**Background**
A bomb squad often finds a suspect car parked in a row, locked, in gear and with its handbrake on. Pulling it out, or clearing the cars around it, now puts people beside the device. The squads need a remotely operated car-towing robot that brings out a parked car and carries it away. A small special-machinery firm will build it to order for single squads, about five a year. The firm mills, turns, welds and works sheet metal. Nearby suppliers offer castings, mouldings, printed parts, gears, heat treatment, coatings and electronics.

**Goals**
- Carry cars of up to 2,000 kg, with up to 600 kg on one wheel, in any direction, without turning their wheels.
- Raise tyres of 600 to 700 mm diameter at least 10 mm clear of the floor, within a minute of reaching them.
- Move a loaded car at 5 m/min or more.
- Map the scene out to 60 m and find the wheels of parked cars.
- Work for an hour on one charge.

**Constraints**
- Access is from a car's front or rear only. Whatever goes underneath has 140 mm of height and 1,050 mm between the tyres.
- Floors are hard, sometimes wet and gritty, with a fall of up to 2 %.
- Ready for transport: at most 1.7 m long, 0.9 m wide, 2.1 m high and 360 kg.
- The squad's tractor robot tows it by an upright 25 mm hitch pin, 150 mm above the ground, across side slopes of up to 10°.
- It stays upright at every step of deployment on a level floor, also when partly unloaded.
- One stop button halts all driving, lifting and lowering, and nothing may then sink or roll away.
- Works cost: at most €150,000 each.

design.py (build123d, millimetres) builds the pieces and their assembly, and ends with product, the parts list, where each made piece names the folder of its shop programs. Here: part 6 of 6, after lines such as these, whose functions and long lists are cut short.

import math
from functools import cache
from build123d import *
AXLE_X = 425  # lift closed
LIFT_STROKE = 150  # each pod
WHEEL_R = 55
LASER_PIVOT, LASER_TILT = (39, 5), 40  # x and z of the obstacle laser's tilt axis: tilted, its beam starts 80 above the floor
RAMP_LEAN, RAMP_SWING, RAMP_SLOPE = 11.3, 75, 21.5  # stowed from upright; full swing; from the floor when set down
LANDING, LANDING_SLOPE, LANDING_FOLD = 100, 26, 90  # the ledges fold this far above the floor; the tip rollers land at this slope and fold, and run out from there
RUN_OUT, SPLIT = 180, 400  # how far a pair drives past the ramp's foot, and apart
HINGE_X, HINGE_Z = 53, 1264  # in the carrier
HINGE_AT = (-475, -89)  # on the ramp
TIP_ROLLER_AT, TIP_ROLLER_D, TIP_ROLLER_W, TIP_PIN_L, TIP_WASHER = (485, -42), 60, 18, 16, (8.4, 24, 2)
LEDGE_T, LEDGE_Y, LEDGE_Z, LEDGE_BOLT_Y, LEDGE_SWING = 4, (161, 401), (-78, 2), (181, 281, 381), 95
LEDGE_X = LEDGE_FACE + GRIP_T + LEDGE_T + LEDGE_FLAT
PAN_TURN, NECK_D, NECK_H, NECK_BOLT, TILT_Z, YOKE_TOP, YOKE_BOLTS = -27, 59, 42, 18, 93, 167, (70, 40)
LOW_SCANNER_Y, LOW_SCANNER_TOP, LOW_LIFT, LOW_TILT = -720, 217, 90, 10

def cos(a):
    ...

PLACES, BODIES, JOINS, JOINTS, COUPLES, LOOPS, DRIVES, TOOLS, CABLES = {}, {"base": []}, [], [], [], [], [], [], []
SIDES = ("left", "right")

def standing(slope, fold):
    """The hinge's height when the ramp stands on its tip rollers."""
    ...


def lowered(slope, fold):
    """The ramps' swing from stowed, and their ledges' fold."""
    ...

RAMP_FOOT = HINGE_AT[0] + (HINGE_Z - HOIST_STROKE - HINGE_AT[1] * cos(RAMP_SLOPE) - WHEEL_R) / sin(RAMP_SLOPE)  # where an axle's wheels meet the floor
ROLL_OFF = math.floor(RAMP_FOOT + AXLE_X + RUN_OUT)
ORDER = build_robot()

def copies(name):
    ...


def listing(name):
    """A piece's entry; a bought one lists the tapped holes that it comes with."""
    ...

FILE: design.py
BOGIES = [f"{side} {letter}" for side in SIDES for letter in "AB"]


def sinking(swing, drop):
    return {**{side + " ramp": swing for side in SIDES}, "hoist": -drop}


def landing(slope, fold, above=0):
    """The ramps stand on their tip rollers, or hang above the floor; the rollers turn as they run out."""
    run = (LEDGE_X + TIP_ROLLER_D / 2 - HINGE_AT[0]) * (cos(slope) - cos(LANDING_SLOPE))
    return {**lowered(slope, fold), "hoist": math.ceil(standing(slope, fold)) + above - HINGE_Z,
            **{f"{side} ramp roller {s:+}": math.degrees(2 * run / TIP_ROLLER_D) for side in SIDES for s in (1, -1)}}


def driving(run, level, apart=0):
    """The pairs' places, and the wheels' turns that take them there."""
    move = {}
    for a, b in zip(BOGIES[::2], BOGIES[1::2]):
        move.update({a + ".slide": run, a + ".turn": level, b: apart})
        for pod, s in (("front", -1), ("rear", 1)):
            move.update({f"{a} {pod} wheel": math.degrees(run / WHEEL_R), f"{b} {pod} wheel": math.degrees((s * apart - run) / WHEEL_R)})
    return move


if __name__ == "__main__":
    assembly = Compound(children=[
        *copies("Pod frame"),  # Pod frame
        *copies("Side housing left"),  # Side housing left
        *copies("Side housing right"),  # Side housing right
        *copies("Side cover left"),  # Side cover left
        *copies("Side cover right"),  # Side cover right
        *copies("Hub ring"),  # Hub ring
        *copies("Hub cap"),  # Hub cap
        *copies("Cross plate"),  # Cross plate
        *copies("Belly plate"),  # Belly plate
        *copies("Axle"),  # Axle
        *copies("Mecanum hub left"),  # Mecanum hub left
        *copies("Mecanum hub right"),  # Mecanum hub right
        *copies("Mecanum roller"),  # Mecanum roller
        *copies("Roller sleeve"),  # Roller sleeve
        *copies("Roller pin"),  # Roller pin
        *copies("Pinion"),  # Pinion
        *copies("Idler"),  # Idler
        *copies("Axle gear"),  # Axle gear
        *copies("Motor tube"),  # Motor tube
        *copies("Tube collar"),  # Tube collar
        *copies("Short lift roller"),  # Short lift roller
        *copies("Long lift roller"),  # Long lift roller
        *copies("Sensor ring"),  # Sensor ring
        *copies("Tyre switch"),  # Tyre switch
        *copies("Electronics box"),  # Electronics box
        *copies("Lead grommet"),  # Lead grommet
        *copies("Lid bar"),  # Lid bar
        *copies("Cable comb"),  # Cable comb
        *copies("Small lid"),  # Small lid
        *copies("Large lid"),  # Large lid
        *copies("Lid gasket"),  # Lid gasket
        *copies("Stop receiver"),  # Stop receiver
        *copies("Node board"),  # Node board
        *copies("Long bumper"),  # Long bumper
        *copies("Short bumper"),  # Short bumper
        *copies("Bumper lamp"),  # Bumper lamp
        *copies("Bumper gusset"),  # Bumper gusset
        *copies("Docking laser bracket"),  # Docking laser bracket
        *copies("Obstacle laser bracket"),  # Obstacle laser bracket
        *copies("Obstacle laser cradle"),  # Obstacle laser cradle
        *copies("Laser servo"),  # Laser servo
        *copies("Laser servo horn"),  # Laser servo horn
        *copies("Small laser"),  # Small laser
        *copies("Small laser cap"),  # Small laser cap
        *copies("Side camera"),  # Side camera
        *copies("Bogie radio"),  # Bogie radio
        *copies("Strip aerial"),  # Strip aerial
        *copies("Wheel motor"),  # Wheel motor
        *copies("Wheel motor shaft"),  # Wheel motor shaft
        *copies("Omni brake"),  # Omni brake
        *copies("Omni brake disc"),  # Omni brake disc
        *copies("Omniwheel"),  # Omniwheel
        *copies("Spine"),  # Spine
        *copies("Lift rail"),  # Lift rail
        *copies("Lift carriage"),  # Lift carriage
        *copies("Lead screw"),  # Lead screw
        *copies("Lead nut"),  # Lead nut
        *copies("Slide block"),  # Slide block
        *copies("Gear plate"),  # Gear plate
        *copies("Tail plate"),  # Tail plate
        *copies("Gear cover"),  # Gear cover
        *copies("Lift motor"),  # Lift motor
        *copies("Lift motor shaft"),  # Lift motor shaft
        *copies("Lock motor"),  # Lock motor
        *copies("Lock motor shaft"),  # Lock motor shaft
        *copies("Lock bracket"),  # Lock bracket
        *copies("Lock pin"),  # Lock pin
        *copies("Lock funnel"),  # Lock funnel
        *copies("Limit switch"),  # Limit switch
        *copies("Spiral wrap"),  # Spiral wrap
        *copies("Cable post"),  # Cable post
        *copies("Whip aerial"),  # Whip aerial
        *copies("Whip aerial elbow"),  # Whip aerial elbow
        *copies("Spine guard"),  # Spine guard
        *copies("Tyre buffer"),  # Tyre buffer
        *copies("Battery tube"),  # Battery tube
        *copies("Battery foot"),  # Battery foot
        *copies("Battery button"),  # Battery button
        *copies("Battery dome"),  # Battery dome
        *copies("Top rail"),  # Top rail
        *copies("Bottom rail"),  # Bottom rail
        *copies("Post"),  # Post
        *copies("Bottom cross bar"),  # Bottom cross bar
        *copies("Front mast"),  # Front mast
        *copies("Rear mast"),  # Rear mast
        *copies("Ramp beam"),  # Ramp beam
        *copies("Ramp rung"),  # Ramp rung
        *copies("Ramp stringer"),  # Ramp stringer
        *copies("Rail cap"),  # Rail cap
        *copies("Cross beam"),  # Cross beam
        *copies("Mast foot"),  # Mast foot
        *copies("Front outrigger"),  # Front outrigger
        *copies("Rear outrigger"),  # Rear outrigger
        *copies("Wheel cheek"),  # Wheel cheek
        *copies("Front wheel"),  # Front wheel
        *copies("Swivel castor"),  # Swivel castor
        *copies("Swivel castor fork"),  # Swivel castor fork
        *copies("Swivel castor wheel"),  # Swivel castor wheel
        *copies("Castor buffer"),  # Castor buffer
        *copies("Tow eye"),  # Tow eye
        *copies("Side panel"),  # Side panel
        *copies("Grille frame"),  # Grille frame
        *copies("Grille"),  # Grille
        *copies("Bay floor"),  # Bay floor
        *copies("Main computer"),  # Main computer
        *copies("Network switch"),  # Network switch
        *copies("Contactor"),  # Contactor
        *copies("Stop transmitter"),  # Stop transmitter
        *copies("Board pillar"),  # Board pillar
        *copies("Sensor converter"),  # Sensor converter
        *copies("Drive converter"),  # Drive converter
        *copies("Brake chopper"),  # Brake chopper
        *copies("Guard"),  # Guard
        *copies("Mast brace"),  # Mast brace
        *copies("Battery spacer"),  # Battery spacer
        *copies("Hoist rail"),  # Hoist rail
        *copies("Hoist carriage"),  # Hoist carriage
        *copies("Rail slot bar"),  # Rail slot bar
        *copies("Hoist stop"),  # Hoist stop
        *copies("Hoist switch"),  # Hoist switch
        *copies("Hoist plate"),  # Hoist plate
        *copies("Screw support"),  # Screw support
        *copies("Screw support sleeve"),  # Screw support sleeve
        *copies("Support nut"),  # Support nut
        *copies("Ball screw"),  # Ball screw
        *copies("Ball nut"),  # Ball nut
        *copies("Hoist motor"),  # Hoist motor
        *copies("Hoist motor wheel"),  # Hoist motor wheel
        *copies("Ridge bar"),  # Ridge bar
        *copies("Nut plate"),  # Nut plate
        *copies("Ridge head"),  # Ridge head
        *copies("Hinge bush"),  # Hinge bush
        *copies("Actuator fork"),  # Actuator fork
        *copies("Ridge fork"),  # Ridge fork
        *copies("Tie fork"),  # Tie fork
        *copies("Ramp tie"),  # Ramp tie
        *copies("Thrust fork"),  # Thrust fork
        *copies("Actuator"),  # Actuator
        *copies("Actuator rod"),  # Actuator rod
        *copies("Knuckle"),  # Knuckle
        *copies("Hinge plate"),  # Hinge plate
        *copies("Deck slot bar"),  # Deck slot bar
        *copies("Deck left"),  # Deck left
        *copies("Deck right"),  # Deck right
        *copies("Grip sheet"),  # Grip sheet
        *copies("Ledge grip"),  # Ledge grip
        *copies("Wheel track"),  # Wheel track
        *copies("Cheek left"),  # Cheek left
        *copies("Cheek right"),  # Cheek right
        *copies("Tip roller"),  # Tip roller
        *copies("Ledge bar"),  # Ledge bar
        *copies("Ledge arm"),  # Ledge arm
        *copies("Tip wedge"),  # Tip wedge
        *copies("Ledge"),  # Ledge
        *copies("Ledge lever"),  # Ledge lever
        *copies("Roller crank"),  # Roller crank

        *copies("Ledge motor"),  # Ledge motor
        *copies("Ledge motor rod"),  # Ledge motor rod
        *copies("Front mast cap"),  # Front mast cap
        *copies("Rear mast cap"),  # Rear mast cap
        *copies("Pan neck"),  # Pan neck
        *copies("Pan body"),  # Pan body
        *copies("Tilt yoke"),  # Tilt yoke
        *copies("Colour camera"),  # Colour camera
        *copies("Camera lens"),  # Camera lens
        *copies("Scanner adapter"),  # Scanner adapter
        *copies("Top scanner"),  # Top scanner
        *copies("Top scanner window"),  # Top scanner window
        *copies("Low scanner"),  # Low scanner
        *copies("Low scanner window"),  # Low scanner window
        *copies("Scanner rail"),  # Scanner rail
        *copies("Scanner carriage"),  # Scanner carriage
        *copies("Scanner slide"),  # Scanner slide
        *copies("Scanner cylinder"),  # Scanner cylinder
        *copies("Scanner cylinder cap"),  # Scanner cylinder cap
        *copies("Scanner cylinder rod"),  # Scanner cylinder rod
        *copies("Tilt strut"),  # Tilt strut
        *copies("Tilt strut rod"),  # Tilt strut rod
        *copies("Scanner cradle"),  # Scanner cradle
        *copies("Radio unit"),  # Radio unit
        *copies("Link radio"),  # Link radio
        *copies("Rod aerial"),  # Rod aerial
        *copies("Stop box"),  # Stop box
        *copies("Stop button"),  # Stop button
        *copies("Flange screw M6x45"),  # Flange screw M6x45
        *copies("Cap screw M4x10"),  # Cap screw M4x10
        *copies("Cap screw M3x6"),  # Cap screw M3x6
        *copies("Slot nut 6 M6"),  # Slot nut 6 M6
        *copies("Button screw M6x12"),  # Button screw M6x12
        *copies("Button screw M5x16"),  # Button screw M5x16
        *copies("Nut M5"),  # Nut M5
        *copies("Flange screw M6x70"),  # Flange screw M6x70
        *copies("Cap screw M6x30"),  # Cap screw M6x30
        *copies("Countersunk screw M5x20"),  # Countersunk screw M5x20
        *copies("Shoulder screw 12x80"),  # Shoulder screw 12x80
        *copies("Nut M10"),  # Nut M10
        *copies("Cap screw M6x18"),  # Cap screw M6x18
        *copies("Cap screw M8x14"),  # Cap screw M8x14
        *copies("Cap screw M5x25"),  # Cap screw M5x25
        *copies("Slot nut 8 M6"),  # Slot nut 8 M6
        *copies("Flange screw M6x30"),  # Flange screw M6x30
        *copies("Cable bush 16"),  # Cable bush 16
        *copies("Washer M6"),  # Washer M6
        *copies("Cap screw M6x110"),  # Cap screw M6x110
        *copies("Cap screw M5x18"),  # Cap screw M5x18
        *copies("Button screw M6x30"),  # Button screw M6x30
        *copies("Cap screw M8x35"),  # Cap screw M8x35
        *copies("Cap screw M8x60"),  # Cap screw M8x60
        *copies("Cap screw M8x25"),  # Cap screw M8x25
        *copies("Thrust washer"),  # Thrust washer
        *copies("Washer M8"),  # Washer M8
        *copies("Shoulder screw 8x16"),  # Shoulder screw 8x16
        *copies("Wrapped bush 12"),  # Wrapped bush 12
        *copies("Clevis pin 49"),  # Clevis pin 49
        *copies("Circlip 10"),  # Circlip 10
        *copies("Clevis pin 41"),  # Clevis pin 41
        *copies("Circlip 12"),  # Circlip 12
        *copies("Clevis pin 46"),  # Clevis pin 46
        *copies("Cap screw M6x20"),  # Cap screw M6x20
        *copies("Cap screw M5x14"),  # Cap screw M5x14
        *copies("Button screw M6x45"),  # Button screw M6x45
        *copies("Button screw M6x18"),  # Button screw M6x18
        *copies("Button screw M6x40"),  # Button screw M6x40
        *copies("Slot nut 6 M4"),  # Slot nut 6 M4
        *copies("Button screw M4x12"),  # Button screw M4x12
        *copies("Button screw M4x14"),  # Button screw M4x14
        *copies("Shoulder screw 12x50"),  # Shoulder screw 12x50
        *copies("Thin nut M10"),  # Thin nut M10
        *copies("Flange screw M6x40"),  # Flange screw M6x40
        *copies("Cap screw M5x20"),  # Cap screw M5x20
        *copies("Cap screw M5x12"),  # Cap screw M5x12
        *copies("Cap screw M4x35"),  # Cap screw M4x35
        *copies("Slot nut 8 M3"),  # Slot nut 8 M3
        *copies("Cap screw M3x16"),  # Cap screw M3x16
        *copies("Wrapped bush 10"),  # Wrapped bush 10
        *copies("Shoulder screw 8x25"),  # Shoulder screw 8x25
        *copies("Cap screw M3x25"),  # Cap screw M3x25
        *copies("Button screw M6x16"),  # Button screw M6x16
        *copies("Cap screw M6x12"),  # Cap screw M6x12
        *copies("Clevis pin 124"),  # Clevis pin 124
        *copies("Button screw M6x14"),  # Button screw M6x14
        *copies("Cap screw M6x16"),  # Cap screw M6x16
        *copies("Clevis pin 54"),  # Clevis pin 54
        *copies("Cap screw M5x30"),  # Cap screw M5x30
        *copies("Bearing 6001 outer"),  # Bearing 6001 outer
        *copies("Bearing 6001 inner"),  # Bearing 6001 inner
        *copies("Flange screw M5x8"),  # Flange screw M5x8
        *copies("Dowel 8x30"),  # Dowel 8x30
        *copies("Cap screw M4x12"),  # Cap screw M4x12
        *copies("Insert M5"),  # Insert M5
        *copies("Key 4x4x12"),  # Key 4x4x12
        *copies("Idler bush"),  # Idler bush
        *copies("Cap screw M5x40"),  # Cap screw M5x40
        *copies("Cap screw M3x35"),  # Cap screw M3x35
        *copies("Set screw M4x5"),  # Set screw M4x5
        *copies("Flange screw M6x12"),  # Flange screw M6x12
        *copies("Bearing 6004 outer"),  # Bearing 6004 outer
        *copies("Bearing 6004 inner"),  # Bearing 6004 inner
        *copies("Shaft seal"),  # Shaft seal
        *copies("Dowel 8x32"),  # Dowel 8x32
        *copies("Cap screw M8x30"),  # Cap screw M8x30
        *copies("Key 8x7x140"),  # Key 8x7x140
        *copies("Circlip 25"),  # Circlip 25
        *copies("Set screw M5x5"),  # Set screw M5x5
        *copies("Set screw M8x16"),  # Set screw M8x16
        *copies("Key 6x6x12"),  # Key 6x6x12
        *copies("Hub screw"),  # Hub screw
        *copies("Cap screw M4x30"),  # Cap screw M4x30
        *copies("Insert M3"),  # Insert M3
        *copies("Board screw"),  # Board screw
        *copies("Button screw M3x20"),  # Button screw M3x20
        *copies("Button screw M3x16"),  # Button screw M3x16
        *copies("Button screw M3x10"),  # Button screw M3x10
        *copies("Cap screw M3x12"),  # Cap screw M3x12
        *copies("Insert M4"),  # Insert M4
        *copies("Countersunk screw M4x16"),  # Countersunk screw M4x16
        *copies("Cap screw M3x10"),  # Cap screw M3x10
        *copies("Button screw M3x6"),  # Button screw M3x6
        *copies("Countersunk screw M4x35"),  # Countersunk screw M4x35
        *copies("Cap screw M6x25"),  # Cap screw M6x25
        *copies("Button screw M4x10"),  # Button screw M4x10
        *copies("Cap screw M4x16"),  # Cap screw M4x16
        *copies("Dowel 4x20"),  # Dowel 4x20
        *copies("Wrapped bush 20"),  # Wrapped bush 20
        *copies("Dowel 5x32"),  # Dowel 5x32
        *copies("Button screw M6x20"),  # Button screw M6x20
        *copies("Clevis pin 24"),  # Clevis pin 24
        *copies("Hub washer"),  # Hub washer
    ])

    product = {
        "name": "AVERT vehicle extraction robot",
        "yearly": 5,
        "pieces": {name: listing(name) for name in PLACES},
        "bodies": BODIES,
        # glue on a gear or a bearing is retaining compound. Bought keys, bushes, seals, grommets and inserts are drawn without the oversize that presses them
        "joins": JOINS,
        "joints": JOINTS,
        "loops": LOOPS,
        "couples": COUPLES,
        "drives": DRIVES,
        "tools": TOOLS,
        # Carrier: two 36 V packs with a common minus, each with its own protection and 20 A fuse. The right one feeds the drives, the left one all else.
        #   36 V logic, 1 A: left pack to the node board, which reads the hoist's two limit switches.
        #   Stop loop, 36 V: through the stop button to the contactor's coil, which the board can also drop, and to the stop transmitter.
        #   24 V drives, 25 A: right pack, contactor, drive converter, with the brake chopper across it. One fused cable with power and CAN runs to each built-in controller:
        #     hoist (8 A; its brake and absolute encoder hang on that controller), the two actuators of each ramp (4 A each at full force, 3 A in use) and on to its ledge motor (2 A),
        #     pan-tilt unit (5 A, with brakes and encoders), scanner cylinder and tilt strut (1 A each).
        #     The hoist sinks as the ramps swing out, so that the carrier stays upright with only one pair aboard; one of them always runs with the load. Head and ledges rest meanwhile: 18 A.
        #   24 V sensors, 8 A: left pack to sensor converter, and on to computer, switch, both scanners and camera; each has its own Ethernet lead to the switch.
        #   The WLAN radio is fed over its Ethernet lead from the computer, the remote control's receiver with 5 V from the node board.
        # Each bogie, 36 V, 10 A, 18 at peak: its pack to the rear pod's node board (XT60, 20 A fuse), and the trunk (power, CAN and stop loop) on to the front pod's.
        #   Stop loop, 36 V: through the two contacts of the stop receiver to the power switch, the relay and the brake output of both boards.
        #     The stop button silences the transmitter, so in all four bogies a MOSFET breaks the motors' current, the relay behind it opens without load, and the brakes close,
        #     whatever the controllers do. A latch keeps relay and brake output off until the operator resets it. The relay closes on a pre-charge of 0.5 A, and the MOSFET after it;
        #     the controller reads the voltage behind each before every start, and can drop either.
        #   Behind each relay: wheel motor (2.2 A, 4.5 at peak), and lift motor (4.2 A, 7.5 at peak) on the rear board or lock motor (0.3 A) on the front board,
        #     each with its controller and encoder built in. Omniwheel brake (0.25 A) on the switched output; two limit switches on the front board.
        #   5 V, 3 A on each board (1.9 A in use, choke 5 A): laser (RS-232), side camera, radio module, lamp, tyre switch.
        #     The rear board has no camera, radio or lamp; its radio socket (5 V and serial) runs the obstacle laser's tilt servo (1.5 A stalled).
        "cables": CABLES,
        "order": ORDER,
        "show": [{"move": {"pan": 90, "tilt": -20, "scanner lift": LOW_LIFT, "scanner tilt": LOW_TILT}, "seconds": 0.6},
                 {"move": {"pan": -PAN_TURN, "tilt": 15, "scanner lift": 30, "scanner tilt": 0, **sinking(8, 0)}, "seconds": 0.4},
                 {"move": sinking(15, 300), "seconds": 0.4, "steady": True},
                 {"move": sinking(35, 500), "seconds": 0.3, "steady": True},
                 {"move": {**landing(LANDING_SLOPE, LANDING_FOLD, LANDING), **lowered(LANDING_SLOPE, 0)}, "seconds": 0.3, "steady": True},
                 {"move": landing(LANDING_SLOPE, LANDING_FOLD, LANDING), "seconds": 0.3},
                 {"move": landing(LANDING_SLOPE, LANDING_FOLD), "seconds": 0.2},
                 {"move": landing(RAMP_SLOPE, LEDGE_SWING), "seconds": 0.4},
                 {"move": driving(RAMP_FOOT - AXLE_X - 35, 0), "seconds": 0.2, "steady": True},
                 {"move": driving(ROLL_OFF, RAMP_SLOPE), "seconds": 1, "steady": True},
                 {"move": {bogie + part: turn for bogie in BOGIES for part, turn in ((" lock", 90), (" rear laser", LASER_TILT))}, "seconds": 0.3},
                 {"move": driving(ROLL_OFF, RAMP_SLOPE, SPLIT), "seconds": 0.7},
                 {"move": {bogie + " front": LIFT_STROKE for bogie in BOGIES}, "seconds": 0.7},
                 {"move": {bogie + " front": 0 for bogie in BOGIES}, "seconds": 0.7}],
        "spec": {"grams": 280000,  # an estimate: 40 kg a bogie, 120 for the carrier
                 "volts": 36,
                 "loads": [{"joint": "left A front", "newtons": 3700}, {"joint": "left A front wheel", "newton_metres": 20}]},  # a tyre with 600 kg on it
    }
